Subject: Larder cupboards for our cottages

Hello,

We furnish holiday cottages and need a tall, freestanding larder cupboard in painted pine, in the Victorian country style. We would take about 120 a year. Each needs two compartments that lock separately: the larger for the guests' food, the smaller for the owner's own stores. The doors must also stay shut when nobody has bothered with the key, and they should open to at least 110 degrees.

Food comes in storage boxes 550 mm wide, 350 mm deep and 240 mm high. We want at least four levels in all. Every level must take a box straight in from the front, and carry 25 kg spread over it without sagging more than 3 mm.

The kitchens are small. We can give the cupboard 1,050 mm of wall, and it may stand out 550 mm from the wall with its doors shut. Ceilings can be as low as 2,250 mm. It arrives in one piece, and two people carry it in and stand it up in the room, so please keep it under 70 kg.

Children stay in these cottages. Even empty and with its doors open, the cupboard must not come over when somebody pulls forward on its top edge with 300 N. The walls are plastered brick.

The houses stand cold and damp for weeks and are then heated hard. The doors must not jam, and nothing may split. Guests expect the real thing, so wherever wood shows, inside or out, it has to be solid timber.

We can pay about £700 each, ex works.

Regards

---

**Two locked stores in one metre of wall**

The boxes set the layout. Two compartments side by side need two openings of at least 550 mm, which is 1,100 mm before any frame, and I have 1,050. So the compartments go one over the other, with the larger on top.

Each opening could have a pair of narrow doors or one wide one. A pair takes less room to swing, but doubles the hinges and needs a bolt for the second leaf. At £700 I choose one door for each compartment. The openings are 645 mm wide. A door standing at 90 degrees leaves 618 mm, and 605 past its lock, so a box goes in straight.

Height is limited by standing the cupboard up, not by the ceiling alone. Tilted about its rear bottom edge, a cupboard 2,200 high and 480 deep sweeps √(2,200² + 480²) = 2,252 mm and touches the ceiling. I settle on 1,990, which sweeps 2,047. The body is 875 wide and 450 deep. The cornice adds 30 at the front and each side.

That height gives five levels. The tightest is the upper one in the lower compartment, with 265 mm between its shelf and the middle rail.

**Shelves that also stop the doors**

Adjustable shelves on studs would be handy, but fixed ones do more here. Glued into housings 8 mm deep, they tie the sides together, take the back's nails and stop the doors. Each shelf's front edge lies level with the back of the shut door at the lock side and falls back 1.5 mm along its length, so the door meets it near the free edge and cannot bind near the hinges.

The brief's 25 kg is about 250 N on every level. A shelf spans 835 mm and is 415 deep. At 16 thick, with 9,000 MPa for pine, it sags 5 × 250 × 835³ / (384 × 9,000 × 142,000) = 1.5 mm. At 12 thick it would sag 3.5 and fail.

Sides, top, divider and bottom are 20 thick and the back is 13. The timber comes to about 0.123 m³, which at 500 kg/m³ is 61.5 kg, plus about 1 kg of ironmongery. With shelves and back at 20 as well, the cupboard would weigh about 70 kg, with nothing in hand.

**Keeping it on its feet**

A pull of 300 N at the top edge is 300 × 1.99 = 597 N m. Could weight and depth resist that? At the brief's own limits, 70 kg and 550 mm, the most I could expect is 70 × 9.81 × 0.275 = 189 N m, and open doors reduce it. It has to be tied to the wall.

Two bought steel angles, 70 x 40 x 20 x 5, screw to the top, with their wall screws 2,008 mm above the floor. Ignoring the cupboard's weight, a pull at the middle gives them 597 / 2.008 = 297 N to share, or 149 N each. A pull at one end of the cornice is harder. The brackets are 600 apart, so the nearer one can see 297 × 767 / 600 = 380 N. At 3 thick its bend would see 380 × 26.5 / 30 = 336 MPa, enough to start bending it. At 5 thick it sees 380 × 25.5 / 83 = 117 MPa, which mild steel takes easily. The angles rise 30 mm above the cornice, but at the back, where it hides most of them from the room.

**Wood that swells and shrinks**

Solid pine moves about 1.1% across the grain in a year and hardly at all along it. The sides and the cross boards all have their width running front to back, so they move together and can be glued.

A back glued up in one piece, 860 wide, would move 9 mm. I use six tongued and grooved boards instead, with 2 mm to swell at each joint. They are nailed and never glued, and with the face frame they keep the case square.

The doors are framed and panelled for the same reason. A panel 496 wide moves 5.5 mm and has 4 mm of room in the groove at each side. Foam pads keep it centred.

The side mouldings run across the sides' grain. I nail them near the front only. At the rear a T-slot slides on a screw head.

**Hinges, buttons and locks**

The doors are inset in a face frame 22 thick with stiles 115 wide. Without a frame, the doors would hang on the 20 mm edges of the sides, with little room for a fastener beside the opening and nothing for a bolt to pass behind.

Each door hangs on two brass butts, 75 x 40. The upper door weighs under 5 kg, and a pair is sold for 10. The pins stand 3.25 mm in front of the frame, so a door swings about 183 degrees, until it lies against the frame's corner.

A brass turn button keeps an unlocked door shut. Its tongue laps at least 14 mm over the door, and a wave washer under the screw's head holds it where it is set.

For locking I take a bought surface lock on the door's back. A lock let into the edge would need a deep pocket in a 22 mm stile, while this one asks only for a keyhole and four pilots. Its bolt throws 12 mm and ends 8.5 mm behind a steel keeper on the frame, or 7 mm at the lower door.

Tenons are 8 mm thick, about a third of the stock. They reach 44 mm into the stiles, and their edges are rounded to fill the round-ended mortises that a router leaves. The door joints are also pegged.

**At the router and the bench**

At 120 a year, dedicated moulding heads do not pay. Everything wooden except the pegs starts as planed board or edge-glued panel, and a CNC router cuts the joints, beads and mouldings with ordinary cutters. Housings run out at both edges of the sides, so the cutter passes straight through. Three of the four door rails are identical. Knobs and buttons are cut from brass bar. Hinges, locks, keepers, brackets, screws and nails are bought.

The outside pieces are painted cream before assembly, with the glue faces masked. The inside stays bare.

Assembly starts with the cross boards and shelves, glued into the sides. The face frame is glued up, given its keepers and glued on. The back follows, then the mouldings, returns before fronts. Each door goes together round its loose panel, gets its lock, knob and hinges, and is hung. Buttons come next, and the wall brackets last.

**Against the brief**

- Room: met. It is 935 wide over the cornice, of 1,050 allowed, stands 481 out from the wall, of 550, is 2,020 high over the brackets, and sweeps 2,047 when stood up under 2,250.
- Mass: met by calculation at about 63 kg, or 65 with 20 mm shelves; to be weighed.
- Boxes: met on all five levels. The least room is 605 wide, 265 high and about 400 deep behind a lock.
- Load: met by calculation when first loaded, with 1.5 mm under 25 kg spread over a shelf. Creep may double that, which leaves almost nothing in hand, so it is to be tested. The same load at mid-span gives 2.4 mm, and there creep could pass 3. The 16 mm shelves are thin for a cupboard of this kind and must become 20. Even with creep doubling it, the sag is then 1.5 mm, or 2.4 with the load at mid-span, for about 2 kg more.
- Tipping: missed as yet, for want of the right wall screws. The brackets are strong enough by calculation, for a pull at the middle or at one end. That is to be tested, as is the hold in old brick. Their 4 x 20 screws go only 15 mm into the pine top, and that hold has still to be worked out. The cupboard must not be used before they are fixed. A skirting board needs a packer behind them. Screws of 50 mm cover 5 of bracket, 40 of plug and 5 past its tip, which seats the whole plug only in bare brick. They must give way to longer ones, of 50 mm plus packer and plaster; both have to be measured in the cottages before the length is chosen.
- Doors: met for staying shut, once their buttons are turned by hand, for opening, to 183 degrees if the room allows, and for locking separately. Both locks are the same bought type, and with the same key a guest could open the owner's store. So each cupboard's two are ordered to differ, and each key is tried in the other lock before the cupboard leaves.
- Damp and heat: to be tested. At the foot of the lower door no rail ties the frame's stiles. There, door and frame together can close the lock-side gap by (158.5 + 230) × 1.1% / 2 = 2.1 mm. The door's rear corner also swings out √(640² + 25²) − 640 = 0.5 mm, so with the upper door's gap of 2.5 mm it could jam. The lower lock stile is therefore 1.5 mm narrower, which makes the gap 4 mm, with 1.4 in hand, and leaves the bolt 7 mm behind its keeper. Midway between the rails, the stiles beside the upper door can swell inward too, which would use up its 2.5. Its lock stile needs the same trim, which isn't in the model yet.
- Solid timber: met. Every wooden piece is solid pine, the back and door panels included.
- Price: not costed. Timber, bought parts, machine time, painting and assembly must be priced against the £700 before release. Single doors, repeated rails, ordinary cutters and bought ironmongery serve it.

**Wall screws still to be chosen**

The model that follows still has the 50 mm wall screws. They hold up its release, because children could be under a falling cupboard.

The buttons turn on wood screws, which may need tightening, and a loose button can let a door open. Repeated turning is to be tested; if the screws work loose, machine screws in threaded inserts must replace them. I accept that the keyholes have no escutcheon to protect the paint.

design.py (build123d, millimetres) builds the pieces and their assembly, and ends with product, the parts list, where each made piece names the folder of its shop programs. Its other words: bodies: what moves as one, the first standing still; joins: how the copies of a body hold; joints: a tree, each at 0 in the pose drawn; stops: copies that meet at the end of a range; followers: pushed along until they touch; order: each copy with the way it comes from, and how far; show: about six seconds of the product at work; stands: false if it is held, hung or bolted down; mounted: what a wall, door or bench holds; carries: the load of its use; yearly: how many are made in a year; spec: the ratings, loads, sizes and flows of such a product.

FILE: design.py
from collections import namedtuple
from math import asin, atan, degrees, hypot

from build123d import *


# Carcass. Each wide panel is three pine boards, edge-glued before it is sawn, and is drawn as one
HEIGHT, WIDTH = 1990, 875
DEPTH = 450
BOARD = 20  # sides, top, divider and bottom
SHELF = 16
SHELF_TAPER = 1.5  # a shelf stops the door at its lock side and falls back toward the hinges
BOTTOM_Z, DIVIDER_Z = 30, 845  # upper faces
TOP_Z = HEIGHT - 10
SHELF_ZS = (500, 1220, 1575)
HOUSING = 8  # depth of the sides' cross grooves
FIT, SLIP = 0.2, 0.5  # play in a glued joint, and where wood slides or spans other joints
SILL_PLAY = 1.5  # the stiles swell toward the bottom's sill
EASE = 2  # radius on the edges that a hand meets
RELIEF = 3.2  # the cutter's radius, left in an inside corner or run out past it

# Back: tongued and grooved boards that end flush with the top
BACK = 13
BACK_PITCH, BACK_BOARDS = 152, 4  # four whole boards between two edge boards
BACK_FIRST = 78  # left edge board
BACK_GAP = 2  # room to swell at each joint
BACK_REBATE = 13  # wide enough to nail into
TONGUE, TONGUE_L = 4, 8

# Face frame, beaded round the openings and down the corners
FRAME, STILE = 22, 115
TOP_RAIL, MID_RAIL = 140, 80
BEAD, QUIRK = 6, 2
MITRE = BEAD + QUIRK  # the rails are let in this far, so that the beads meet at 45 degrees
LAP = 6  # the sides stand in a rebate in the stiles
TENON, TENON_IN, MORTISE_DEEP = 8, 44, 46  # tip and floor from the stile's inner edge, in frame and doors
FRAME_TENON_W, MOUTH = 56, 6  # a longer mouth in the mortise takes the tenon's root
RUN_OUT = 5  # a tenon's edges are rounded to fill the mortise; the rounds run out on this radius

# Mouldings
CORNICE_H, CORNICE_OUT = 45, 30
FASCIA, COVE, BAND_OUT, BAND_H, LOW_COVE, FILLET = 12, 15, 10, 7, 6, 2
BASE_OUT, OVOLO, BASE_STEP = 14, 8, 3
# The returns cross the sides' grain: nailed at the front, they slide at the rear on a screw head in a T-slot
T_NECK, T_HEAD, T_LIP, T_DEEP, T_LONG = 4.8, 9.5, 4.5, 8, 35
SLIDE_Y, SLIDE_ZS = DEPTH - 25, (17, HEIGHT - 20)

# Doors
GAP = 2.5
DOOR_STILE, DOOR_RAIL, FOOT_RAIL = 80, 80, 125  # the lower door has a deeper bottom rail
GROOVE, PANEL_ROOM, PANEL_BOARDS = 12, 4, 4  # depth of the panel groove and room in it
DOOR_TENON_W = {DOOR_RAIL: 46, FOOT_RAIL: 70}  # a haunch fills the groove beyond
SPACER_L, SPACER_IN = 25, 100  # foam pads, 6 thick and squeezed to the panel's room, keep it centred
PEG, PEG_HOLE, PEG_POINT, PEG_IN = 6, 5.9, 1, 18  # stock dowel, pointed, glued and driven tight

# Brass butt hinge 75 x 40 x 1.5
HINGE_L, HINGE_W, HINGE_T, KNUCKLE, PIN, KNUCKLES = 75, 40, 1.5, 6.5, 3.5, 5
HINGE_HOLES = [(11.8, y) for y in (-28, 0, 28)]  # from the pin, along the pin
HINGE_HOLE, HINGE_SINK, HINGE_SCREW = 3.9, 6.8, 3.5
HINGE_IN = 130  # from the door's ends
RECESS_PLAY, RECESS_R = 0.3, 1.6

# Straight cupboard lock, measured from the door's free edge; y points down. The key's bit drives the bolt
# behind the frame's stile, and a sprung lever inside the case holds it at either end.
SET_IN, PLATE = 1, 1.5
LOCK_W, LOCK_H, LOCK_CASE_H, LOCK_T = 52, 74, 54, 13
LOCK_HOLES = [(x, y) for x in (10, 44) for y in (-32, 32)]
BOLT_W, BOLT_T, BOLT_Z, BOLT_Y, THROW = 20, 6, 3, -10, 12
KEY_AT, BARREL, BIT, BIT_T = (35, 8), 6, 12, 2.5
KEYHOLE, KEY_SLOT, BOW = 7, 4.2, 20
NOTCH = 6.2  # in the bolt, for the key's bit
KEEPER_L, KEEPER_W, KEEPER_T, KEEPER_SPAN = 60, 20, 2.5, 44  # the bolt bears on this plate on the stile's back

# Brass turn button on the frame; a wave washer under its screw keeps it where it is set
BUTTON_IN = 16  # pivot, from the opening
BUTTON_W, BUTTON_T, BUTTON_TAIL, BUTTON_TONGUE, BUTTON_R = 19, 4, 22, 34, 4
HUMP_H, HUMP_R = 12, 16
BUTTON_HOLE, BUTTON_BORE, BUTTON_FLOOR = 4.2, 9.5, 5.5
WASHER, WAVE, WAVE_GAP = 0.8, 0.5, 0.7  # the DIN 137 washer presses in a gap of 0.5 to 0.9, which the screw sets

# Brass knob, screwed on from the door's back
KNOB, KNOB_H = 26, 24
KNOB_FOOT, KNOB_FOOT_H, NECK, NECK_H, RIM_H, DOME, KNOB_R = 18, 4, 10, 12, 16, 3, 3
KNOB_TAP, KNOB_TAP_DEEP = 4, 10  # M4
KNOB_WASHER, KNOB_WASHER_T = 12, 1  # ISO 7093 M4: keeps the screw's head from sinking into the pine

# Two steel angle brackets on the top tie the cupboard to the wall, so that it cannot be pulled over
BRACKET_L, BRACKET_H, BRACKET_W, BRACKET_T, BRACKET_X = 70, 40, 20, 5, 300
BRACKET_HOLES, WALL_HOLE_Z = (38, 58), 28  # from the wall, and above the top
BRACKET_SCREW, BRACKET_PILOT, BRACKET_PILOT_DEEP = 4, 2.4, 15
WALL_SCREW, PLUG, PLUG_L = 5, 8, 40
WALL_Y = DEPTH + 1  # clear of the back's nail heads

# Fixings
LOCK_PILOT, HINGE_PILOT, PAN_PILOT, PILOT_DEEP = 2, 2.4, 2.7, 19
KNOB_HOLE = 4.5  # M4 clearance
SIDE_NAIL_YS = (70, 230, 390)
TRIM_NAIL_XS, TRIM_NAIL_YS, BASE_NAIL_Z = (-380, -190, 0, 190, 380), (40, 110), 16
BACK_NAIL, BACK_NAIL_SPAN = 2, 70  # in bored holes: a pair near each board's middle, into every cross board and shelf
EDGE_NAIL_INS = 60, 76  # the left and the right edge board take one there, this far from the outer edge,
REBATE_NAIL_IN, REBATE_NAIL_ZS = 6, range(85, HEIGHT, 260)  # and a line of them down the side's rebate

# Sizes that follow
OPENING = WIDTH - 2 * STILE
SPAN = WIDTH - 2 * (BOARD - HOUSING)
INSIDE = DEPTH - FRAME - BACK
SIDE_W = DEPTH - FRAME + LAP
HOUSINGS = [(z, BOARD) for z in (BOTTOM_Z, DIVIDER_Z, TOP_Z)] + [(z, SHELF) for z in SHELF_ZS]
FIXED_ZS = [z - BOARD / 2 for z in (BOTTOM_Z, DIVIDER_Z, TOP_Z)]
ROW_ZS = sorted(z - thick / 2 for z, thick in HOUSINGS)
BACK_W = WIDTH - 2 * (BOARD - BACK_REBATE + SLIP)
BACK_LAST = BACK_W + BACK_GAP - BACK_FIRST - BACK_BOARDS * BACK_PITCH
BRACKET_XS = -BRACKET_X, BRACKET_X
BRACKET_PILOTS = [(x, WALL_Y - out - FRAME) for x in BRACKET_XS for out in BRACKET_HOLES]
RAIL_L = OPENING + 2 * MITRE
RAIL_SEATS = (DIVIDER_Z - MID_RAIL, DIVIDER_Z), (HEIGHT - TOP_RAIL, HEIGHT + MITRE)
FRAME_MORTISES = (DIVIDER_Z - MID_RAIL / 2, HEIGHT - TOP_RAIL / 2)
SLOT, HAUNCH = TENON + FIT, GROOVE - FIT
MOUTH_L = FRAME_TENON_W + 2 * RELIEF + SLOT
DOOR_W = OPENING - 2 * GAP
DOOR_RAIL_L = DOOR_W - 2 * DOOR_STILE
PANEL, PANEL_IN = SLOT - SLIP, GROOVE - PANEL_ROOM
PANEL_BOARD = (DOOR_RAIL_L + 2 * PANEL_IN) / PANEL_BOARDS
RECESS = (KNUCKLE - GAP) / 2
RECESS_L, RECESS_W = HINGE_L + 2 * RECESS_PLAY, (HINGE_W - KNUCKLE) / 2 + RECESS_PLAY
HINGE_HEAD_Z = HINGE_T + HINGE_SCREW - HINGE_SINK / 2
PIN_X, PIN_Y = (OPENING - GAP) / 2, -KNUCKLE / 2
CORNICE_Z = HEIGHT - CORNICE_H
COVE_OUT, LOW_OUT, BAND_TOP = CORNICE_OUT - FILLET - COVE, BAND_OUT - LOW_COVE - 1, FILLET + LOW_COVE + BAND_H

# foot above the floor, height, bottom rail, knob and lock above the foot, how far it stands open,
# and what is trimmed off the lock stile's outer edge: no rail ties the frame's stiles at the lower door's foot
Door = namedtuple("Door", "foot height rail knob lock angle trim")
UPPER = Door(DIVIDER_Z + GAP, HEIGHT - TOP_RAIL - DIVIDER_Z - 2 * GAP, DOOR_RAIL, 500, 438, 124, 0)
LOWER = Door(BOTTOM_Z + GAP, DIVIDER_Z - MID_RAIL - BOTTOM_Z - 2 * GAP, FOOT_RAIL, 422, 518, 100, 1.5)
DOORS = (UPPER, LOWER)

LOW = (Align.MIN, Align.MIN, Align.MIN)
ON = (Align.CENTER, Align.CENTER, Align.MIN)
FROM_END = (Align.MIN, Align.CENTER, Align.MIN)


def hinge_heights(door):
    return HINGE_IN, door.height - HINGE_IN


def door_tenon(rail):
    """Width of a door rail's tenon, and its middle from the rail's outer edge."""
    return DOOR_TENON_W[rail], rail - GROOVE - DOOR_TENON_W[rail] / 2


def door_mortises(door):
    (low_w, low_at), (high_w, high_at) = door_tenon(door.rail), door_tenon(DOOR_RAIL)
    return (low_w, low_at), (high_w, door.height - high_at)


def panel_length(door):
    """A panel stands on the floor of the bottom rail's groove."""
    return door.height - door.rail - DOOR_RAIL + GROOVE + PANEL_IN


def bolt_height(door):
    return door.foot + door.lock - BOLT_Y


def edge_nails(row_y, rebate_y):
    return [(z, row_y) for z in ROW_ZS] + [(z, rebate_y) for z in REBATE_NAIL_ZS]


# Along and across each piece
LEFT_NAILS = edge_nails(EDGE_NAIL_INS[0], REBATE_NAIL_IN)
RIGHT_NAILS = edge_nails(BACK_LAST - BACK_GAP - EDGE_NAIL_INS[1], BACK_LAST - BACK_GAP - REBATE_NAIL_IN)
BOARD_NAILS = [(z, (BACK_PITCH + s * BACK_NAIL_SPAN) / 2) for z in ROW_ZS for s in (-1, 1)]
KEEPER_PILOTS = [(bolt_height(d) + s * KEEPER_SPAN / 2, KEEPER_W / 2) for d in DOORS for s in (-1, 1)]


def other_hand(part):
    return mirror(part, Plane.XZ)


# Wooden pieces lie with the grain along x and the worked face up.
def make_side_right():
    with BuildPart() as side:
        Box(HEIGHT, SIDE_W, BOARD, align=LOW)
        for z, thick in HOUSINGS:
            with Locations((z - thick, 0, BOARD - HOUSING)):
                Box(thick + FIT, SIDE_W, HOUSING, align=LOW, mode=Mode.SUBTRACT)
        with Locations((0, SIDE_W - BACK, BOARD - BACK_REBATE)):
            Box(HEIGHT, BACK, BACK_REBATE, align=LOW, mode=Mode.SUBTRACT)
        with Locations(*[(z, SLIDE_Y - FRAME + LAP, BOARD) for z in SLIDE_ZS]):
            Hole(PAN_PILOT / 2)
    return side.part


def make_side_left():
    return other_hand(make_side_right())


def make_cross_board():
    with BuildPart() as board:
        Box(SPAN, INSIDE, BOARD, align=(Align.CENTER, Align.MIN, Align.MIN))
    return board.part


def make_top():
    with BuildPart() as top:
        add(make_cross_board())
        with Locations(*[(x, y, BOARD) for x, y in BRACKET_PILOTS]):
            Hole(BRACKET_PILOT / 2, BRACKET_PILOT_DEEP)
    return top.part


def make_shelf():
    with BuildPart() as shelf:
        with BuildSketch():
            Polygon((-SPAN / 2, 0), (SPAN / 2, SHELF_TAPER), (SPAN / 2, INSIDE), (-SPAN / 2, INSIDE), align=None)
        extrude(amount=SHELF)
        fillet(shelf.faces().sort_by(Axis.Y)[0].edges().filter_by(Plane.XY), EASE)
    return shelf.part


def make_bottom():
    with BuildPart() as bottom:
        with BuildSketch():
            Rectangle(SPAN, INSIDE, align=(Align.CENTER, Align.MIN))
            Rectangle(OPENING - SILL_PLAY, FRAME, align=(Align.CENTER, Align.MAX))  # the sill between the stiles
            with GridLocations(OPENING - SILL_PLAY + 2 * RELIEF, 0, 2, 1):
                Circle(RELIEF, mode=Mode.SUBTRACT)
        extrude(amount=BOARD)
    return bottom.part


def make_back_board(cover=BACK_PITCH, nails=BOARD_NAILS, tongue=True, groove=True):
    wide = cover - BACK_GAP
    with BuildPart() as board:
        with BuildSketch(Plane.YZ):
            Rectangle(wide, BACK, align=Align.MIN)
            if tongue:
                with Locations((wide + TONGUE_L / 2, BACK / 2)):
                    Rectangle(TONGUE_L, TONGUE)
            if groove:
                with Locations((TONGUE_L / 2, BACK / 2)):
                    Rectangle(TONGUE_L, TONGUE + SLIP, mode=Mode.SUBTRACT)
        extrude(amount=TOP_Z)
        with Locations(*[(z, y, BACK) for z, y in nails]):
            Hole(BACK_NAIL / 2)
    return board.part


def make_back_board_left():
    return make_back_board(BACK_FIRST, LEFT_NAILS, groove=False)


def make_back_board_right():
    return make_back_board(BACK_LAST, RIGHT_NAILS, tongue=False)


def beaded_section(wide, both_edges):
    with BuildSketch() as section:
        Rectangle(wide, FRAME, align=Align.MIN)
        for edge, way in [(0, 1), (wide, -1)][: 1 + both_edges]:
            with Locations((edge + way * MITRE / 2, FRAME - BEAD / 4)):
                Rectangle(MITRE, BEAD / 2, mode=Mode.SUBTRACT)
            with Locations((edge + way * BEAD / 2, FRAME - BEAD / 2)):
                Circle(BEAD / 2)
    return section.sketch


def hinge_seat():
    """The room for one leaf and its pilot holes, in an edge at y = 0 that has the wood toward +y."""
    with BuildPart() as seat:
        with BuildSketch(Plane.XZ):
            with Locations((0, FRAME)):
                RectangleRounded(RECESS_L, 2 * RECESS_W, RECESS_R)
        extrude(amount=-RECESS)
        with BuildSketch(Plane.XZ):
            with Locations(*[(along, FRAME - out - PIN_Y) for out, along in HINGE_HOLES]):
                Circle(HINGE_PILOT / 2)
        extrude(amount=-RECESS - PILOT_DEEP - 1)
    return seat.part


def tenon_rounds(start, wide):
    """What is taken off the edges of a rail's two tenons, from start outward; they lie on the x axis."""
    with BuildPart() as waste:
        with BuildSketch(Plane.YZ.offset(start)) as corners:
            with Locations(((wide - TENON) / 2, 0)):
                Rectangle(RUN_OUT, TENON, align=(Align.MIN, Align.CENTER))
                Circle(TENON / 2, mode=Mode.SUBTRACT)
        revolve(axis=Axis((start, (wide - TENON) / 2 + RUN_OUT, 0), (0, 0, 1)))
        extrude(corners.sketch, amount=TENON_IN)
        mirror(about=Plane.XZ)
        mirror(about=Plane.YZ)
    return waste.part


def frame_stile():
    """Its inner edge lies on y = 0."""
    with BuildPart() as stile:
        with BuildSketch(Plane.YZ):
            add(beaded_section(STILE, True))
            with Locations((STILE - BOARD - SLIP, 0)):
                Rectangle(BOARD + SLIP, LAP, align=Align.MIN, mode=Mode.SUBTRACT)
        extrude(amount=HEIGHT)
        with BuildSketch():  # mitred seats for the rails; the top one runs out at the end
            for low, high in RAIL_SEATS:
                with Locations((low, 0)):
                    Trapezoid(high - low, MITRE, 45, align=Align.MIN)
        extrude(amount=FRAME, mode=Mode.SUBTRACT)
        for long, deep in (MOUTH_L, MITRE + MOUTH), (FRAME_TENON_W + FIT, MORTISE_DEEP):
            with BuildSketch(Plane.XZ):
                with Locations(*[(z, FRAME / 2) for z in FRAME_MORTISES]):
                    SlotOverall(long, SLOT)
            extrude(amount=-deep, mode=Mode.SUBTRACT)
    return stile.part


def make_frame_stile_left():
    with BuildPart() as stile:
        add(frame_stile())
        with Locations(*[(d.foot + d.knob, BUTTON_IN, FRAME) for d in DOORS]):
            Hole(PAN_PILOT / 2, PILOT_DEEP)
        with Locations(*KEEPER_PILOTS):
            Cylinder(LOCK_PILOT / 2, PILOT_DEEP, align=ON, mode=Mode.SUBTRACT)
    return stile.part


def make_frame_stile_right():
    with BuildPart() as stile:
        add(frame_stile())
        with Locations(*[(d.foot + z, 0, 0) for d in DOORS for z in hinge_heights(d)]):
            add(hinge_seat(), mode=Mode.SUBTRACT)
    return other_hand(stile.part)


def make_frame_rail(wide, both_edges):
    with BuildPart() as rail:
        with BuildSketch(Plane.YZ):
            add(beaded_section(wide, both_edges))
        extrude(amount=RAIL_L / 2, both=True)
        with BuildSketch():
            with Locations(*[(s * RAIL_L / 2, y) for s in (-1, 1) for y in (0, wide)[: 1 + both_edges]]):
                RegularPolygon(MITRE, 4)
        extrude(amount=FRAME, mode=Mode.SUBTRACT)
        with BuildSketch(Plane((0, wide / 2, FRAME / 2))) as tenons:
            Rectangle(OPENING + 2 * TENON_IN, FRAME_TENON_W)
            Rectangle(RAIL_L, wide - 2 * MITRE)
            fillet(tenons.vertices().filter_by(lambda v: abs(v.X) < RAIL_L / 2 + 1 and abs(v.Y) < FRAME_TENON_W / 2 + 1), RELIEF)
        extrude(amount=TENON / 2, both=True)
        with Locations((0, wide / 2, FRAME / 2)):
            add(tenon_rounds(RAIL_L / 2 + MOUTH, FRAME_TENON_W), mode=Mode.SUBTRACT)
    return rail.part


def make_top_rail():
    return make_frame_rail(TOP_RAIL, False)


def make_middle_rail():
    return make_frame_rail(MID_RAIL, True)


def cornice_section():
    """Height along x, projection along y."""
    cove_foot = CORNICE_H - FASCIA - COVE
    with BuildSketch() as section:
        with BuildLine():
            Polyline((FILLET, LOW_OUT), (0, LOW_OUT), (0, 0), (CORNICE_H, 0), (CORNICE_H, CORNICE_OUT),
                     (CORNICE_H - FASCIA, CORNICE_OUT), (CORNICE_H - FASCIA, COVE_OUT + COVE))
            RadiusArc((CORNICE_H - FASCIA, COVE_OUT + COVE), (cove_foot, COVE_OUT), COVE)
            Polyline((cove_foot, COVE_OUT), (BAND_TOP, COVE_OUT), (BAND_TOP, BAND_OUT),
                     (FILLET + LOW_COVE, BAND_OUT), (FILLET + LOW_COVE, LOW_OUT + LOW_COVE))
            RadiusArc((FILLET + LOW_COVE, LOW_OUT + LOW_COVE), (FILLET, LOW_OUT), LOW_COVE)
        make_face()
    return section.sketch


def base_section():
    with BuildSketch() as section:
        Rectangle(BOTTOM_Z, BASE_OUT - BASE_STEP, align=Align.MIN)
        fillet(section.vertices().group_by(Axis.X)[-1].sort_by(Axis.Y)[-1], OVOLO)
        Rectangle(BOTTOM_Z - OVOLO, BASE_OUT, align=Align.MIN)
    return section.sketch


def moulding(section, length, left_mitre, right_mitre, slot_y):
    """Its back lies on z = 0, from x = 0 to length. A return has a T-slot in its square end."""
    with BuildPart() as strip:
        with BuildSketch(Plane.YZ.offset(-CORNICE_OUT)):
            add(section)
        extrude(amount=length + 2 * CORNICE_OUT)
        split(bisect_by=Plane((0, 0, 0), z_dir=(1, 0, left_mitre)))
        split(bisect_by=Plane((length, 0, 0), z_dir=(-1, 0, right_mitre)))
        for wide, low in [(T_NECK, 0), (T_HEAD, T_LIP)] if left_mitre != right_mitre else []:
            with BuildSketch(Plane.XY.offset(low)):
                with Locations((length * left_mitre, slot_y)):
                    SlotCenterToCenter(2 * T_LONG, wide)
            extrude(amount=T_DEEP - low, mode=Mode.SUBTRACT)
    return strip.part


def make_cornice(length=WIDTH, left_mitre=True, right_mitre=True):
    return moulding(cornice_section(), length, left_mitre, right_mitre, SLIDE_ZS[1] - CORNICE_Z)


def make_base_strip(length=WIDTH, left_mitre=True, right_mitre=True):
    return moulding(base_section(), length, left_mitre, right_mitre, SLIDE_ZS[0])


def door_stile(door, trim=0):
    """Its outer edge lies on y = trim."""
    inner_edge = Plane.XZ.offset(-DOOR_STILE)
    with BuildPart() as stile:
        with Locations((0, trim, 0)):
            Box(door.height, DOOR_STILE - trim, FRAME, align=LOW)
        with BuildSketch(inner_edge):
            with Locations((door.height / 2, FRAME / 2)):
                Rectangle(door.height, SLOT)
        extrude(amount=GROOVE, mode=Mode.SUBTRACT)
        with BuildSketch(inner_edge):
            for wide, middle in door_mortises(door):
                with Locations((middle, FRAME / 2)):
                    SlotOverall(wide + FIT, SLOT)
        extrude(amount=MORTISE_DEEP, mode=Mode.SUBTRACT)
        with Locations(*[(middle, DOOR_STILE - PEG_IN, FRAME) for _, middle in door_mortises(door)]):
            Hole(PEG_HOLE / 2)
    return stile.part


def make_hinge_stile(door):
    with BuildPart() as stile:
        add(door_stile(door))
        with Locations(*[(z, 0, 0) for z in hinge_heights(door)]):
            add(hinge_seat(), mode=Mode.SUBTRACT)
    return stile.part


def keyhole():
    """The barrel's hole, with the bit's slot toward +y."""
    with BuildSketch() as hole:
        Circle(KEYHOLE / 2)
        with Locations((0, BIT / 2)):
            SlotCenterToCenter(BIT, KEY_SLOT, rotation=90)
    return hole.sketch


def make_lock_stile(door):
    with BuildPart() as stile:
        add(door_stile(door, door.trim))
        fillet(stile.edges().filter_by(Axis.X).group_by(Axis.Y)[0], EASE)
        with BuildSketch():
            with Locations((door.lock - KEY_AT[1], door.trim + KEY_AT[0])):
                add(keyhole(), rotation=90)
        extrude(amount=FRAME, mode=Mode.SUBTRACT)
        with Locations(*[(door.lock - y, door.trim + x, 0) for x, y in LOCK_HOLES]):
            Cylinder(LOCK_PILOT / 2, PILOT_DEEP, align=ON, mode=Mode.SUBTRACT)
        with Locations((door.knob, DOOR_STILE / 2, FRAME)):
            Hole(KNOB_HOLE / 2)
    return other_hand(stile.part)

def make_door_rail(wide=DOOR_RAIL):
    """Its outer edge lies on y = 0."""
    tenon_w, tenon_at = door_tenon(wide)
    haunch = tenon_at - tenon_w / 2
    with BuildPart() as rail:
        Box(DOOR_RAIL_L, wide, FRAME, align=(Align.CENTER, Align.MIN, Align.MIN))
        with Locations((0, wide - GROOVE / 2, FRAME / 2)):
            Box(DOOR_RAIL_L, GROOVE, SLOT, mode=Mode.SUBTRACT)
        with Locations((0, tenon_at, FRAME / 2)):
            Box(DOOR_RAIL_L + 2 * TENON_IN, tenon_w, TENON)
        with Locations((0, haunch / 2, FRAME / 2)):
            Box(DOOR_RAIL_L + 2 * HAUNCH, haunch, TENON)
        with Locations((0, haunch - RELIEF, FRAME)), GridLocations(DOOR_RAIL_L + 2 * HAUNCH, 0, 2, 1):
            Hole(RELIEF)
        with Locations((0, tenon_at, FRAME / 2)):
            add(tenon_rounds(DOOR_RAIL_L / 2 + HAUNCH, tenon_w), mode=Mode.SUBTRACT)
        with Locations((0, tenon_at, FRAME)), GridLocations(DOOR_RAIL_L + 2 * PEG_IN, 0, 2, 1):
            Hole(PEG_HOLE / 2)
    return rail.part


def make_foot_rail():
    return make_door_rail(FOOT_RAIL)


def make_panel_board(door):
    with BuildPart() as board:
        Box(panel_length(door), PANEL_BOARD, PANEL, align=LOW)
    return board.part

def make_peg():
    with BuildPart() as peg:
        Cylinder(PEG / 2, FRAME, align=ON)
        chamfer(peg.edges().sort_by(Axis.Z)[0], PEG_POINT)
    return peg.part


def button_section():
    with BuildSketch() as section:
        with Locations((0, HUMP_H - HUMP_R)):
            Circle(HUMP_R)
        split(bisect_by=Plane.ZX)
        with Locations((-BUTTON_TAIL, 0)):
            Rectangle(BUTTON_TAIL + BUTTON_TONGUE, BUTTON_T, align=Align.MIN)
        fillet(section.vertices().filter_by_position(Axis.X, -HUMP_R, HUMP_R).filter_by_position(Axis.Y, 1, BUTTON_T + 1), BUTTON_R)
    return section.sketch


def make_turn_button():
    with BuildPart() as button:
        with BuildSketch(Plane.XZ):
            add(button_section())
        extrude(amount=BUTTON_W / 2, both=True)
        fillet(button.edges().filter_by(Axis.Z), BUTTON_R)
        with Locations((0, 0, HUMP_H)):
            CounterBoreHole(BUTTON_HOLE / 2, BUTTON_BORE / 2, HUMP_H - BUTTON_FLOOR)
    return button.part


def knob_outline():
    """Radius along x, height along y: a foot, a hollow neck and a bun head."""
    with BuildSketch() as half:
        with BuildLine():
            Polyline((0, KNOB_H), (0, 0), (KNOB_FOOT / 2, 0), (KNOB_FOOT / 2, KNOB_FOOT_H), (NECK / 2, KNOB_FOOT_H + (KNOB_FOOT - NECK) / 2),
                     (NECK / 2, NECK_H), (KNOB / 2, RIM_H), (KNOB / 2, KNOB_H - DOME))
            TangentArc((0, KNOB_H), (KNOB / 2, KNOB_H - DOME), tangent=(1, 0))
        make_face()
        fillet([v for v in half.vertices() if v.X > 1 and v.Y > KNOB_FOOT_H], KNOB_R)
    return half.sketch


def make_knob():
    with BuildPart() as knob:
        with BuildSketch(Plane.XZ):
            add(knob_outline())
        revolve(axis=Axis.Z)
        Cylinder(KNOB_TAP / 2, KNOB_TAP_DEEP, align=ON, mode=Mode.SUBTRACT)
    return knob.part


# Bought ironmongery
def make_hinge_leaf(side):
    """side -1 is the frame's leaf, which carries the pin; +1 is the door's."""
    pitch, flap = HINGE_L / KNUCKLES, (HINGE_W - KNUCKLE) / 2 - 0.2
    with BuildPart() as leaf:
        with Locations((side * (HINGE_W - flap) / 2, 0, 0)):
            Box(flap, HINGE_L, HINGE_T, align=ON)
        fillet(leaf.edges().filter_by(Axis.Z).group_by(Axis.X)[-(side > 0)], HINGE_T / 2)
        for k in range(side > 0, KNUCKLES, 2):
            y, wide = (k + 0.5) * pitch - HINGE_L / 2, pitch - 0.15 * (0 < k < KNUCKLES - 1)
            with Locations((side * (KNUCKLE / 4 + 0.1), y, 0)):
                Box(KNUCKLE / 2 + 0.2, wide, HINGE_T, align=ON)
            with Locations((0, y, KNUCKLE / 2)):
                Cylinder(KNUCKLE / 2, wide, rotation=(90, 0, 0))
        with Locations((0, 0, KNUCKLE / 2)):
            Cylinder(PIN / 2 + 0.03 * (side > 0), HINGE_L, rotation=(90, 0, 0), mode=Mode.SUBTRACT if side > 0 else Mode.ADD)
        with Locations(*[(side * x, y, HINGE_T) for x, y in HINGE_HOLES]):
            CounterSinkHole(HINGE_HOLE / 2, HINGE_SINK / 2, counter_sink_angle=90)
    return leaf.part


def make_lock_case():
    with BuildPart() as case:
        with Locations((SET_IN, 0, 0)):
            Box(LOCK_W, LOCK_H, PLATE, align=FROM_END)
            fillet(case.edges().filter_by(Axis.Z), 2)
            Box(LOCK_W, LOCK_CASE_H, LOCK_T, align=FROM_END)
        fillet(case.edges().group_by(Axis.Z)[-1], 2)
        with Locations((SET_IN, BOLT_Y, BOLT_Z - 0.1)):
            Box(LOCK_W, BOLT_W + FIT, BOLT_T + FIT, align=FROM_END, mode=Mode.SUBTRACT)
        with Locations((*KEY_AT, BOLT_Z - 0.1)):
            Cylinder(BIT + 0.5, BOLT_T + FIT, align=ON, mode=Mode.SUBTRACT)  # the bit's room
        with BuildSketch():
            with Locations(KEY_AT):
                add(keyhole())
        extrude(amount=BOLT_Z, mode=Mode.SUBTRACT)
        with Locations(KEY_AT):
            Cylinder(BARREL / 4, LOCK_T, align=ON)  # centre pin
        with Locations(*[(x, y, PLATE) for x, y in LOCK_HOLES]):
            CounterSinkHole(3.3 / 2, 6 / 2, counter_sink_angle=90)
    return case.part


def make_lock_bolt():
    with BuildPart() as bolt:
        with Locations((SET_IN, BOLT_Y, BOLT_Z)):
            Box(LOCK_W + THROW, BOLT_W, BOLT_T, align=FROM_END)
        chamfer(bolt.edges().group_by(Axis.X)[0], 0.5)
        with Locations((KEY_AT[0] + THROW / 2, KEY_AT[1], BOLT_Z)):
            Box(NOTCH, 2 * BIT + 1, BOLT_T, align=ON, mode=Mode.SUBTRACT)
    return bolt.part


def make_key():
    """Hollow barrel key; z = 0 is the door's back."""
    with BuildPart() as key:
        with Locations((0, 0, -FRAME - 4)):
            Cylinder(BARREL / 2, FRAME + 4 + BOLT_Z + BOLT_T, align=ON)
        with Locations((0, BIT / 2, BOLT_Z)):
            Box(BIT_T, BIT, BOLT_T, align=ON)
        with Locations((0, 0, BOLT_Z + BOLT_T)):
            Hole(BARREL / 4 + 0.1, BOLT_Z + BOLT_T + 1)
        with BuildSketch(Plane.YZ):
            with Locations((0, -FRAME - 2 - BOW / 2)):
                Ellipse(BOW / 2 + 3, BOW / 2)
                Ellipse(BOW / 2 - 0.5, BOW / 2 - 3.5, mode=Mode.SUBTRACT)
        extrude(amount=1.5, both=True)
    return key.part


def make_keeper():
    with BuildPart() as keeper:
        Box(KEEPER_L, KEEPER_W, KEEPER_T, align=ON)
        fillet(keeper.edges().filter_by(Axis.Z), 2)
        with Locations((0, 0, KEEPER_T)), GridLocations(KEEPER_SPAN, 0, 2, 1):
            CounterSinkHole(3.3 / 2, 6 / 2, counter_sink_angle=90)
    return keeper.part


def make_wall_bracket():
    """Its foot lies on z = 0, and the wall is y = 0."""
    with BuildPart() as bracket:
        with BuildSketch(Plane.YZ) as angle:
            Polygon((0, 0), (0, BRACKET_H), (-BRACKET_T, BRACKET_H), (-BRACKET_T, BRACKET_T), (-BRACKET_L, BRACKET_T), (-BRACKET_L, 0), align=None)
            for corner, r in ((0, 0), 2 * BRACKET_T), ((-BRACKET_T, BRACKET_T), BRACKET_T):
                fillet(angle.vertices().sort_by_distance(corner)[0], r)
        extrude(amount=BRACKET_W / 2, both=True)
        with Locations(*[(0, -out, BRACKET_T) for out in BRACKET_HOLES]):
            CounterSinkHole(BRACKET_SCREW / 2 + 0.25, BRACKET_SCREW, counter_sink_angle=90)
        with Locations(at(0, -BRACKET_T, WALL_HOLE_Z)):
            CounterSinkHole(WALL_SCREW / 2 + 0.25, WALL_SCREW, counter_sink_angle=90)
    return bracket.part


def make_wall_plug():
    with BuildPart() as plug:
        Cylinder(PLUG / 2, PLUG_L, align=ON)
        Hole(0.7 * WALL_SCREW / 2)
    return plug.part


def make_spacer():
    with BuildPart() as spacer:
        Box(SPACER_L, PANEL_ROOM, TENON)
    return spacer.part


def make_wood_screw(d, length):
    with BuildPart() as screw:
        with BuildSketch(Plane.XZ):
            Polygon((0, 0), (0, -length), (0.1, -length), (d / 2, 1.2 * d - length), (d / 2, -d / 2), (d, 0), align=None)
        revolve(axis=Axis.Z)
        Box(2 * d, 0.8, d / 2, mode=Mode.SUBTRACT)
    return screw.part


def make_pan_screw(length, pointed):
    with BuildPart() as screw:
        Cylinder(8 / 2, 3.1, align=ON)
        fillet(screw.edges().sort_by(Axis.Z)[-1], 1.7)
        Cylinder(4 / 2, length, align=(Align.CENTER, Align.CENTER, Align.MAX))
        chamfer(screw.edges().sort_by(Axis.Z)[0], 1.8 if pointed else 0.4)
        with Locations((0, 0, 3.1)), PolarLocations(0, 2, angular_range=180):
            Box(4.4, 0.9, 3.6, mode=Mode.SUBTRACT)
    return screw.part


def make_washer(thick, across=9):
    """For M4; the wave washer is drawn flat"""
    with BuildPart() as washer:
        Cylinder(across / 2, thick, align=ON)
        Hole(4.3 / 2)
    return washer.part


def make_nail(d, length, head, flat=False):
    """A flat head lies on the wood; a lost head is driven flush."""
    top = [(d / 2, 0), (head / 2, 0), (head / 2, 0.4 * d), (0, 0.4 * d)] if flat else [(d / 2, -1.1 * d), (head / 2, -d / 2), (head / 2, 0), (0, 0)]
    with BuildPart() as nail:
        with BuildSketch(Plane.XZ):
            Polygon((0, -length), (0.1, -length), (d / 2, 1.6 * d - length), *top, align=None)
        revolve(axis=Axis.Z)
    return nail.part


# Places
X, Y, Z = Vector(1, 0, 0), Vector(0, 1, 0), Vector(0, 0, 1)


def at(x, y, z, along=X, face=-Y):
    return Plane((x, y, z), x_dir=along, z_dir=face).location


def swung(door):
    """From the shut door, with x = 0 in its middle and z = 0 at its foot, to the door as it stands open."""
    return Pos(PIN_X, PIN_Y, door.foot) * Rot(Z=door.angle) * Pos(-PIN_X, -PIN_Y)


def lock_at(door):
    return swung(door) * at(door.trim - DOOR_W / 2, FRAME, door.lock, face=Y)


def knob_at(door):
    return swung(door) * at((DOOR_STILE - DOOR_W) / 2, 0, door.knob)


def button_at(door):
    return at(-OPENING / 2 - BUTTON_IN, -WASHER, door.foot + door.knob, -Z)


def spacer_places(door):
    """Two in the hinge stile, two in the lock stile, two in the top rail."""
    x, low, high = DOOR_RAIL_L / 2 + GROOVE - PANEL_ROOM / 2, door.rail, door.height - DOOR_RAIL
    beside = [at(s * x, FRAME / 2, z, Z) for s in (1, -1) for z in (low + SPACER_IN, high - SPACER_IN)]
    above = [at(s * (DOOR_RAIL_L / 2 - SPACER_IN), FRAME / 2, high + GROOVE - PANEL_ROOM / 2) for s in (1, -1)]
    return [swung(door) * place for place in beside + above]


FRAME_LEAVES = [at(PIN_X + KNUCKLE / 2, PIN_Y, d.foot + z, -Y, -X) for d in DOORS for z in hinge_heights(d)]
DOOR_LEAVES = [swung(d) * at(PIN_X - KNUCKLE / 2, PIN_Y, z, Y, X) for d in DOORS for z in hinge_heights(d)]
BACK_XS = [-BACK_W / 2] + [BACK_FIRST - BACK_W / 2 + k * BACK_PITCH for k in range(BACK_BOARDS + 1)]
BACK_NAILS = [(x + y, z) for x, nails in zip(BACK_XS, [LEFT_NAILS, *[BOARD_NAILS] * BACK_BOARDS, RIGHT_NAILS]) for z, y in nails]
CORNICE_NAIL_Z = CORNICE_Z + BAND_TOP - BAND_H / 2
KEY_TURNED = 90  # the keys stand a quarter turn on from the keyhole, which keeps them in


def trim_nails(out, z):
    front = [at(x, -out, z) for x in TRIM_NAIL_XS]
    return front + [at(s * (WIDTH / 2 + out), y, z, Y, s * X) for s in (-1, 1) for y in TRIM_NAIL_YS]


if __name__ == "__main__":
    shelf, back_board, door_rail, peg = make_shelf(), make_back_board(), make_door_rail(), make_peg()
    upper_board, lower_board, spacer = make_panel_board(UPPER), make_panel_board(LOWER), make_spacer()
    frame_leaf, door_leaf, lock_case, lock_bolt, key = make_hinge_leaf(-1), make_hinge_leaf(1), make_lock_case(), make_lock_bolt(), make_key()
    button, washer, wave_washer, button_screw = make_turn_button(), make_washer(WASHER), make_washer(WAVE), make_pan_screw(25, True)
    knob, knob_washer = make_knob(), make_washer(KNOB_WASHER_T, KNOB_WASHER)
    knob_screw, slide_screw = make_pan_screw(30, False), make_pan_screw(16, True)
    hinge_screw, lock_screw = make_wood_screw(HINGE_SCREW, 20), make_wood_screw(3, 20)
    keeper, bracket, plug = make_keeper(), make_wall_bracket(), make_wall_plug()
    bracket_screw, wall_screw = make_wood_screw(BRACKET_SCREW, 20), make_wood_screw(WALL_SCREW, 50)
    side_nail, back_nail = make_nail(2, 40, 2.9), make_nail(BACK_NAIL, 40, 4.8, True)
    cornice_nail, base_nail = make_nail(1.4, 25, 2.1), make_nail(1.6, 30, 2.4)
    panel_xs = [(k + 1 - PANEL_BOARDS / 2) * PANEL_BOARD for k in range(PANEL_BOARDS)]
    assembly = Compound(children=[
        at(-WIDTH / 2, FRAME - LAP, 0, Z, X) * make_side_left(),  # Side left-1
        at(WIDTH / 2, FRAME - LAP, 0, Z, -X) * make_side_right(),  # Side right-1
        Pos(0, FRAME, BOTTOM_Z - BOARD) * make_bottom(),  # Bottom-1
        Pos(0, FRAME, DIVIDER_Z - BOARD) * make_cross_board(),  # Cross board-1
        Pos(0, FRAME, TOP_Z - BOARD) * make_top(),  # Top-1
        *[Pos(0, FRAME, z - SHELF) * shelf for z in SHELF_ZS],  # Shelf
        at(BACK_XS[0], DEPTH - BACK, 0, Z, Y) * make_back_board_left(),  # Back board left-1
        *[at(x, DEPTH - BACK, 0, Z, Y) * back_board for x in BACK_XS[1:-1]],  # Back board
        at(BACK_XS[-1], DEPTH - BACK, 0, Z, Y) * make_back_board_right(),  # Back board right-1
        at(-OPENING / 2, FRAME, 0, Z) * make_frame_stile_left(),  # Frame stile left-1
        at(OPENING / 2, FRAME, 0, Z) * make_frame_stile_right(),  # Frame stile right-1
        at(0, FRAME, HEIGHT - TOP_RAIL) * make_top_rail(),  # Top rail-1
        at(0, FRAME, DIVIDER_Z - MID_RAIL) * make_middle_rail(),  # Middle rail-1
        at(-WIDTH / 2, 0, CORNICE_Z) * make_cornice(),  # Cornice front-1
        at(-WIDTH / 2, DEPTH, CORNICE_Z, -Y, -X) * make_cornice(DEPTH, left_mitre=False),  # Cornice left-1
        at(WIDTH / 2, 0, CORNICE_Z, Y, X) * make_cornice(DEPTH, right_mitre=False),  # Cornice right-1
        at(-WIDTH / 2, 0, 0) * make_base_strip(),  # Base front-1
        at(-WIDTH / 2, DEPTH, 0, -Y, -X) * make_base_strip(DEPTH, left_mitre=False),  # Base left-1
        at(WIDTH / 2, 0, 0, Y, X) * make_base_strip(DEPTH, right_mitre=False),  # Base right-1
        swung(UPPER) * at(DOOR_W / 2, FRAME, 0, Z) * make_hinge_stile(UPPER),  # Upper hinge stile-1
        swung(LOWER) * at(DOOR_W / 2, FRAME, 0, Z) * make_hinge_stile(LOWER),  # Lower hinge stile-1
        swung(UPPER) * at(-DOOR_W / 2, FRAME, 0, Z) * make_lock_stile(UPPER),  # Upper lock stile-1
        swung(LOWER) * at(-DOOR_W / 2, FRAME, 0, Z) * make_lock_stile(LOWER),  # Lower lock stile-1
        *[swung(d) * at(0, FRAME, d.height, -X) * door_rail for d in DOORS],  # Door rail
        swung(UPPER) * at(0, FRAME, 0) * door_rail,  # Door rail-3
        swung(LOWER) * at(0, FRAME, 0) * make_foot_rail(),  # Foot rail-1
        *[swung(UPPER) * at(x, (FRAME + PANEL) / 2, UPPER.rail - GROOVE, Z) * upper_board for x in panel_xs],  # Upper panel board
        *[swung(LOWER) * at(x, (FRAME + PANEL) / 2, LOWER.rail - GROOVE, Z) * lower_board for x in panel_xs],  # Lower panel board
        *[place * spacer for d in DOORS for place in spacer_places(d)],  # Panel spacer
        *[swung(d) * at(s * (DOOR_RAIL_L / 2 + PEG_IN), FRAME, z) * peg for d in DOORS for s in (1, -1) for _, z in door_mortises(d)],  # Peg
        *[place * frame_leaf for place in FRAME_LEAVES],  # Hinge frame leaf
        *[place * door_leaf for place in DOOR_LEAVES],  # Hinge door leaf
        *[place * Pos(-x, y, HINGE_HEAD_Z) * hinge_screw for place in FRAME_LEAVES for x, y in HINGE_HOLES],  # Hinge screw
        *[place * Pos(x, y, HINGE_HEAD_Z) * hinge_screw for place in DOOR_LEAVES for x, y in HINGE_HOLES],  # Hinge screw
        *[lock_at(d) * lock_case for d in DOORS],  # Lock case
        *[lock_at(d) * lock_bolt for d in DOORS],  # Lock bolt
        *[lock_at(d) * Pos(*KEY_AT) * Rot(Z=-KEY_TURNED) * key for d in DOORS],  # Key
        *[lock_at(d) * Pos(x, y, PLATE) * lock_screw for d in DOORS for x, y in LOCK_HOLES],  # Lock screw
        *[at(-(OPENING + KEEPER_W) / 2, FRAME, bolt_height(d), Z, Y) * keeper for d in DOORS],  # Keeper
        *[at(-OPENING / 2 - y, FRAME + KEEPER_T, z, Z, Y) * lock_screw for z, y in KEEPER_PILOTS],  # Lock screw
        *[knob_at(d) * knob for d in DOORS],  # Knob
        *[knob_at(d) * Pos(Z=-FRAME - KNOB_WASHER_T) * knob_washer for d in DOORS],  # Knob washer
        *[knob_at(d) * Pos(Z=-FRAME - KNOB_WASHER_T) * Rot(X=180) * knob_screw for d in DOORS],  # Knob screw
        *[button_at(d) * button for d in DOORS],  # Turn button
        *[button_at(d) * Pos(Z=-WASHER) * washer for d in DOORS],  # Washer
        *[button_at(d) * Pos(Z=BUTTON_FLOOR) * wave_washer for d in DOORS],  # Wave washer
        *[button_at(d) * Pos(Z=BUTTON_FLOOR + WAVE_GAP) * button_screw for d in DOORS],  # Button screw
        *[at(s * WIDTH / 2, y, z, Y, s * X) * side_nail for s in (-1, 1) for z in FIXED_ZS for y in SIDE_NAIL_YS],  # Side nail
        *[at(s * (WIDTH / 2 + T_LIP), SLIDE_Y, z, Y, s * X) * slide_screw for s in (-1, 1) for z in SLIDE_ZS],  # Slide screw
        *[at(x, DEPTH, z, X, Y) * back_nail for x, z in BACK_NAILS],  # Back nail
        *[place * cornice_nail for place in trim_nails(BAND_OUT, CORNICE_NAIL_Z)],  # Cornice nail
        *[place * base_nail for place in trim_nails(BASE_OUT, BASE_NAIL_Z)],  # Base nail
        *[Pos(x, WALL_Y, TOP_Z) * bracket for x in BRACKET_XS],  # Wall bracket
        *[Pos(x, FRAME + y, TOP_Z + BRACKET_T) * bracket_screw for x, y in BRACKET_PILOTS],  # Bracket screw
        *[at(x, WALL_Y, TOP_Z + WALL_HOLE_Z, X, Y) * plug for x in BRACKET_XS],  # Wall plug
        *[at(x, WALL_Y - BRACKET_T, TOP_Z + WALL_HOLE_Z) * wall_screw for x in BRACKET_XS],  # Wall screw
    ])


def copies(name, first, last):
    return [f"{name}-{n}" for n in range(first, last + 1)]


def wooden(finish, *names):
    return {name: {"folder": name.lower().replace(" ", "_"), "material": "pine", "finish": finish} for name in names}


def round_head_screw(length):
    return {"bought": f"round head wood screw 4 x {length}, brass", "material": "brass", "finish": "brass", "grams": length / 8,
            "threads": [{"male": True, "d": 4, "pitch": -1.8, "from": [0, 0, -length / 4], "to": [0, 0, -length]}]}


CREAM = "#ecd5b6 paint"
HINGE = {"bought": "brass butt hinge 75 x 40 x 1.5, 3 screws a leaf, 10 kg a pair", "material": "brass", "finish": "brass"}
LOCK = {"bought": "straight cupboard lock 74 x 52, one sprung lever, 12 throw, each cupboard's two keyed to differ", "material": "mild steel"}
LOST_NAIL = {"bought": "nail 2 x 40, lost head 2.9, steel", "material": "mild steel wire", "finish": CREAM, "grams": 1}

WIDE_OPEN = 180 + 2 * degrees(atan(-PIN_Y / (STILE - BEAD / 2 + GAP / 2)))  # the door lies against the frame's corner

BIT_RISE = degrees(asin((KEY_AT[1] - BOLT_Y - BOLT_W / 2) / hypot(BIT, BIT_T / 2)) - atan(BIT_T / 2 / BIT))
KEY_RANGE = [-180 - BIT_RISE, 360 + BIT_RISE]  # at either end the bit comes up against the bolt's underside
bodies, joins, joints, stops, followers, hanging = {"carcass": []}, [], [], [], [], []


def put(names, way=None, travel=0):
    return {"put": [names] if isinstance(names, str) else names, **({"from": way, "travel": travel} if travel else {})}

for n, (door, name, foot_rail, shelf_n) in enumerate([(UPPER, "Upper", "Door rail-3", 2), (LOWER, "Lower", "Foot rail-1", 1)], 1):
    tag = name.lower()
    out = knob_at(door).z_axis.direction
    free = -knob_at(door).x_axis.direction
    hinge_stile, lock_stile, rails = f"{name} hinge stile-1", f"{name} lock stile-1", [foot_rail, f"Door rail-{n}"]
    boards, pegs, lock_screws = copies(f"{name} panel board", 1, PANEL_BOARDS), copies("Peg", 4 * n - 3, 4 * n), copies("Lock screw", 4 * n - 3, 4 * n)
    leaves, leaf_screws = copies("Hinge door leaf", 2 * n - 1, 2 * n), copies("Hinge screw", 6 * n + 7, 6 * n + 12)
    spacers = copies("Panel spacer", 6 * n - 5, 6 * n)
    key_axis = {"at": (lock_at(door) * Pos(*KEY_AT)).position, "axis": out}
    bodies[f"{tag} door"] = [hinge_stile, lock_stile, *rails, *boards, *spacers, *pegs, *leaves, *leaf_screws, *lock_screws,
                             f"Lock case-{n}", f"Knob-{n}", f"Knob washer-{n}", f"Knob screw-{n}"]
    bodies.update({f"{tag} button": [f"Turn button-{n}"], f"{tag} key": [f"Key-{n}"], f"{tag} bolt": [f"Lock bolt-{n}"]})
    corners = [(stile, rail) for stile in (hinge_stile, lock_stile) for rail in rails]
    joins += [[stile, rail, "glue"] for stile, rail in corners]  # on the tenon's cheeks only, 70 wide at most
    joins += [[peg_n, member, how] for peg_n, corner in zip(pegs, corners) for member in corner for how in ("glue", "press")]
    joins += [[a, b, "glue"] for a, b in [*zip(boards, boards[1:]), *zip(spacers, [hinge_stile] * 2 + [lock_stile] * 2 + [rails[1]] * 2)]]
    joints += [
        {"name": f"{tag} door", "type": "hinge", "on": "carcass", "moves": f"{tag} door", "at": [PIN_X, PIN_Y, door.foot + HINGE_IN],
         "axis": Z, "range": [-door.angle, WIDE_OPEN - door.angle]},
        {"name": f"{tag} button", "type": "hinge", "on": "carcass", "moves": f"{tag} button", "at": button_at(door).position,
         "axis": -Y, "holds_by": [f"Wave washer-{n}", f"Turn button-{n}"]},
        # The key also draws out whenever its bit points down, locked or unlocked
        {"name": f"{tag} key", "type": "hinge", "on": f"{tag} door", "moves": f"{tag} key", **key_axis, "range": KEY_RANGE},
        {"name": f"{tag} bolt", "type": "slide", "on": f"{tag} door", "moves": f"{tag} bolt", "at": (lock_at(door) * Pos(Y=BOLT_Y)).position,
         "axis": free, "range": [0, THROW]}]
    stops += [{"joint": f"{tag} door", "at": -door.angle, "between": [lock_stile, f"Shelf-{shelf_n}"]},
              {"joint": f"{tag} door", "at": WIDE_OPEN - door.angle, "between": [rails[1], "Frame stile right-1"]},
              *[{"joint": f"{tag} key", "at": end, "between": [f"Key-{n}", f"Lock bolt-{n}"]} for end in KEY_RANGE]]
    followers += [{"joint": f"{tag} bolt", "between": [f"Lock bolt-{n}", f"Key-{n}"], "pushed": True}]
    hanging += [  # the rails go onto the panel, then the stiles onto the rails: each pad is pressed square on
        {"group": f"{tag} top rail", "steps": [put(rails[1]), put(spacers[4:], -Z, 20)]},
        {"group": f"{tag} hinge stile", "steps": [put(hinge_stile), put(spacers[:2], free, 20)]},
        {"group": f"{tag} lock stile", "steps": [put(lock_stile), put(spacers[2:4], -free, 20)]},
        {"group": f"{tag} door", "steps": [
            put(boards[0]), *[put(board, -free, 20) for board in boards[1:]], put(foot_rail, -Z, 20), put(f"@{tag} top rail", Z, 20),
            put(f"@{tag} hinge stile", -free, 50), put(f"@{tag} lock stile", free, 50), put(pegs, out, 30),
            put([f"Lock case-{n}", f"Lock bolt-{n}"], -out, 20), put(lock_screws, -out, 30),
            put(f"Knob-{n}", out, 20), put(f"Knob washer-{n}", -out, 20), put(f"Knob screw-{n}", -out, 40),
            *[put([f"Hinge frame leaf-{k}", f"Hinge door leaf-{k}"], -free, 30) for k in (2 * n - 1, 2 * n)], put(leaf_screws, -free, 30)]},
        put(f"@{tag} door", -Y, 50), put(copies("Hinge screw", 6 * n - 5, 6 * n), -X, 30),
        *[put(f"{piece}-{n}", -Y, 35) for piece in ("Washer", "Turn button", "Wave washer", "Button screw")],
        {**put(f"Key-{n}", out, 40), "turn": {**key_axis, "angle": -KEY_TURNED}}]

SIDES, STILES, RAILS = ["Side left-1", "Side right-1"], ["Frame stile left-1", "Frame stile right-1"], ["Top rail-1", "Middle rail-1"]
FIXED, SHELVES = ["Bottom-1", "Cross board-1", "Top-1"], copies("Shelf", 1, 3)
BACKS = [*copies("Back board", 1, BACK_BOARDS), "Back board right-1"]
# The frame's rails are glued to its stiles on the tenons' cheeks only
joins += [[a, b, "glue"] for a, b in [
    *[(side, board) for side in SIDES for board in FIXED + SHELVES], *[(stile, rail) for stile in STILES for rail in RAILS], *zip(SIDES, STILES),
    ("Middle rail-1", "Cross board-1"), ("Top rail-1", "Top-1"), ("Cornice front-1", "Top rail-1"), ("Base front-1", "Bottom-1"),
    *[(f"{strip} front-1", f"{strip} {side}-1") for strip in ("Cornice", "Base") for side in ("left", "right")]]]
TRIM = [step for strip in ("Cornice", "Base") for side, way, a, b in (("left", -X, 6, 7), ("right", X, 8, 9), ("front", -Y, 1, 5))
        for step in (put(f"{strip} {side}-1", -Y, DEPTH + 50), put(copies(f"{strip} nail", a, b), way, 50))]

product = {
    "name": "Painted pine larder cupboard",
    "yearly": 120,
    "pieces": {
        # Painted piece by piece, with the glue faces and the inside masked; nail heads and peg ends are touched in by hand
        **wooden(CREAM, "Side left", "Side right", "Frame stile left", "Frame stile right", "Top rail", "Middle rail",
                 "Cornice front", "Cornice left", "Cornice right", "Base front", "Base left", "Base right"),
        # The doors' fronts and edges are painted in the same way; the finish named is that of their bare backs
        **wooden("pine", "Upper hinge stile", "Lower hinge stile", "Upper lock stile", "Lower lock stile", "Door rail", "Foot rail",
                 "Upper panel board", "Lower panel board"),
        **wooden("pine", "Bottom", "Cross board", "Top", "Shelf", "Back board", "Back board left", "Back board right", "Peg"),
        "Panel spacer": {"bought": "self-adhesive foam panel spacer 25 x 8 x 6", "material": "foam", "finish": "black rubber", "grams": 0.2},
        "Hinge frame leaf": {**HINGE, "grams": 31},
        "Hinge door leaf": {**HINGE, "grams": 22},
        "Hinge screw": {"bought": "WOOD 3.5x20", "finish": "brass"},
        "Lock case": {**LOCK, "finish": "black paint", "grams": 110},
        "Lock bolt": {**LOCK, "finish": "steel", "grams": 45},
        "Key": {"bought": "barrel key for straight cupboard lock, each cupboard's two cut to differ", "material": "mild steel", "finish": "steel", "grams": 12},
        "Keeper": {"bought": "flat striking plate 60 x 20 x 2.5 for a cupboard lock", "material": "mild steel", "finish": "black paint", "grams": 23},
        "Lock screw": {"bought": "WOOD 3x20", "finish": "blackened steel"},
        "Knob": {"folder": "knob", "material": "brass C360", "finish": "brass",
                 "threads": [{"male": False, "d": KNOB_TAP, "pitch": 0.7, "from": [0, 0, 0], "to": [0, 0, KNOB_TAP_DEEP]}]},
        "Knob washer": {"bought": "large or penny washer ISO7093 M4, 12 x 1, zinc steel", "material": "mild steel", "finish": "zinc steel", "grams": 0.8},
        "Knob screw": {"bought": "ISO7045 M4x30"},
        "Turn button": {"folder": "turn_button", "material": "brass C360", "finish": "brass"},
        "Washer": {"bought": "ISO7089 M4", "finish": "brass"},
        "Wave washer": {"bought": "DIN137 M4"},
        "Button screw": round_head_screw(25),
        "Slide screw": round_head_screw(16),
        "Side nail": LOST_NAIL,
        "Base nail": {**LOST_NAIL, "bought": "nail 1.6 x 30, lost head 2.4, steel", "grams": 0.5},
        "Back nail": {"bought": "nail 2 x 40, flat head 4.8, steel", "material": "mild steel wire", "finish": "bright steel", "grams": 1},
        "Cornice nail": {**LOST_NAIL, "bought": "nail 1.4 x 25, lost head 2.1, steel", "grams": 0.3},
        "Wall bracket": {"bought": "anti-tip angle bracket 70 x 40 x 20 x 5, countersunk", "material": "mild steel", "finish": "zinc steel", "grams": 77},
        "Bracket screw": {"bought": "WOOD 4x20"},
        "Wall screw": {"bought": "WOOD 5x50"},
        "Wall plug": {"bought": "nylon wall plug 8 x 40", "material": "PA6", "finish": "grey plastic", "grams": 1.5},
    },
    "bodies": bodies, "joins": joins, "joints": joints, "stops": stops, "followers": followers,
    "order": [
        put(SIDES[0]), put(FIXED + SHELVES, X, 30), put(SIDES[1], X, 30),
        put(copies("Side nail", 1, 9), -X, 50), put(copies("Side nail", 10, 18), X, 50),
        {"group": "face frame", "steps": [put(STILES[0]), put(RAILS, X, 50), put(STILES[1], X, 50),
                                          put(copies("Keeper", 1, 2), Y, 10), put(copies("Lock screw", 9, 12), Y, 30)]},
        put("@face frame", -Y, 40),
        {"group": "back", "steps": [put("Back board left-1"), *[put(board, X, 20) for board in BACKS]]}, put("@back", Y, 30),
        put(copies("Back nail", 1, len(BACK_NAILS)), Y, 50),
        put(copies("Slide screw", 1, 2), -X, 25), put(copies("Slide screw", 3, 4), X, 25), *TRIM, *hanging,
        put(copies("Wall bracket", 1, 2), Z, 20), put(copies("Bracket screw", 1, 4), Z, 30),
        put(copies("Wall plug", 1, 2), Y, 20), put(copies("Wall screw", 1, 2), -Y, 60)],
    "stands": False, "mounted": copies("Wall plug", 1, 2) + copies("Wall screw", 1, 2),  # the floor bears it; the wall keeps it from tipping
    "show": [
        {"move": {"upper door": -UPPER.angle, "lower door": -LOWER.angle}, "seconds": 1.6},
        {"move": {"upper button": 90, "lower button": 90}, "seconds": 0.6},
        {"move": {"upper key": 180, "lower key": 180}, "seconds": 0.8},
        {"move": {"upper key": 0, "lower key": 0}, "seconds": 0.8},
        {"move": {"upper button": 0, "lower button": 0}, "seconds": 0.6},
        {"move": {"upper door": 0, "lower door": 0}, "seconds": 1.6}],
    "carries": [{"on": [board], "newtons": 250} for board in SHELVES + FIXED[:2]],
    "spec": {"size": [None, None, TOP_Z + BRACKET_H], "loads": [{"on": "Top rail-1", "newtons": 300, "way": -Y}],
             "work": [{"drive": "upper key", "by": "finger", "out": "upper bolt", "travel": THROW, "newtons": 10}]},
}
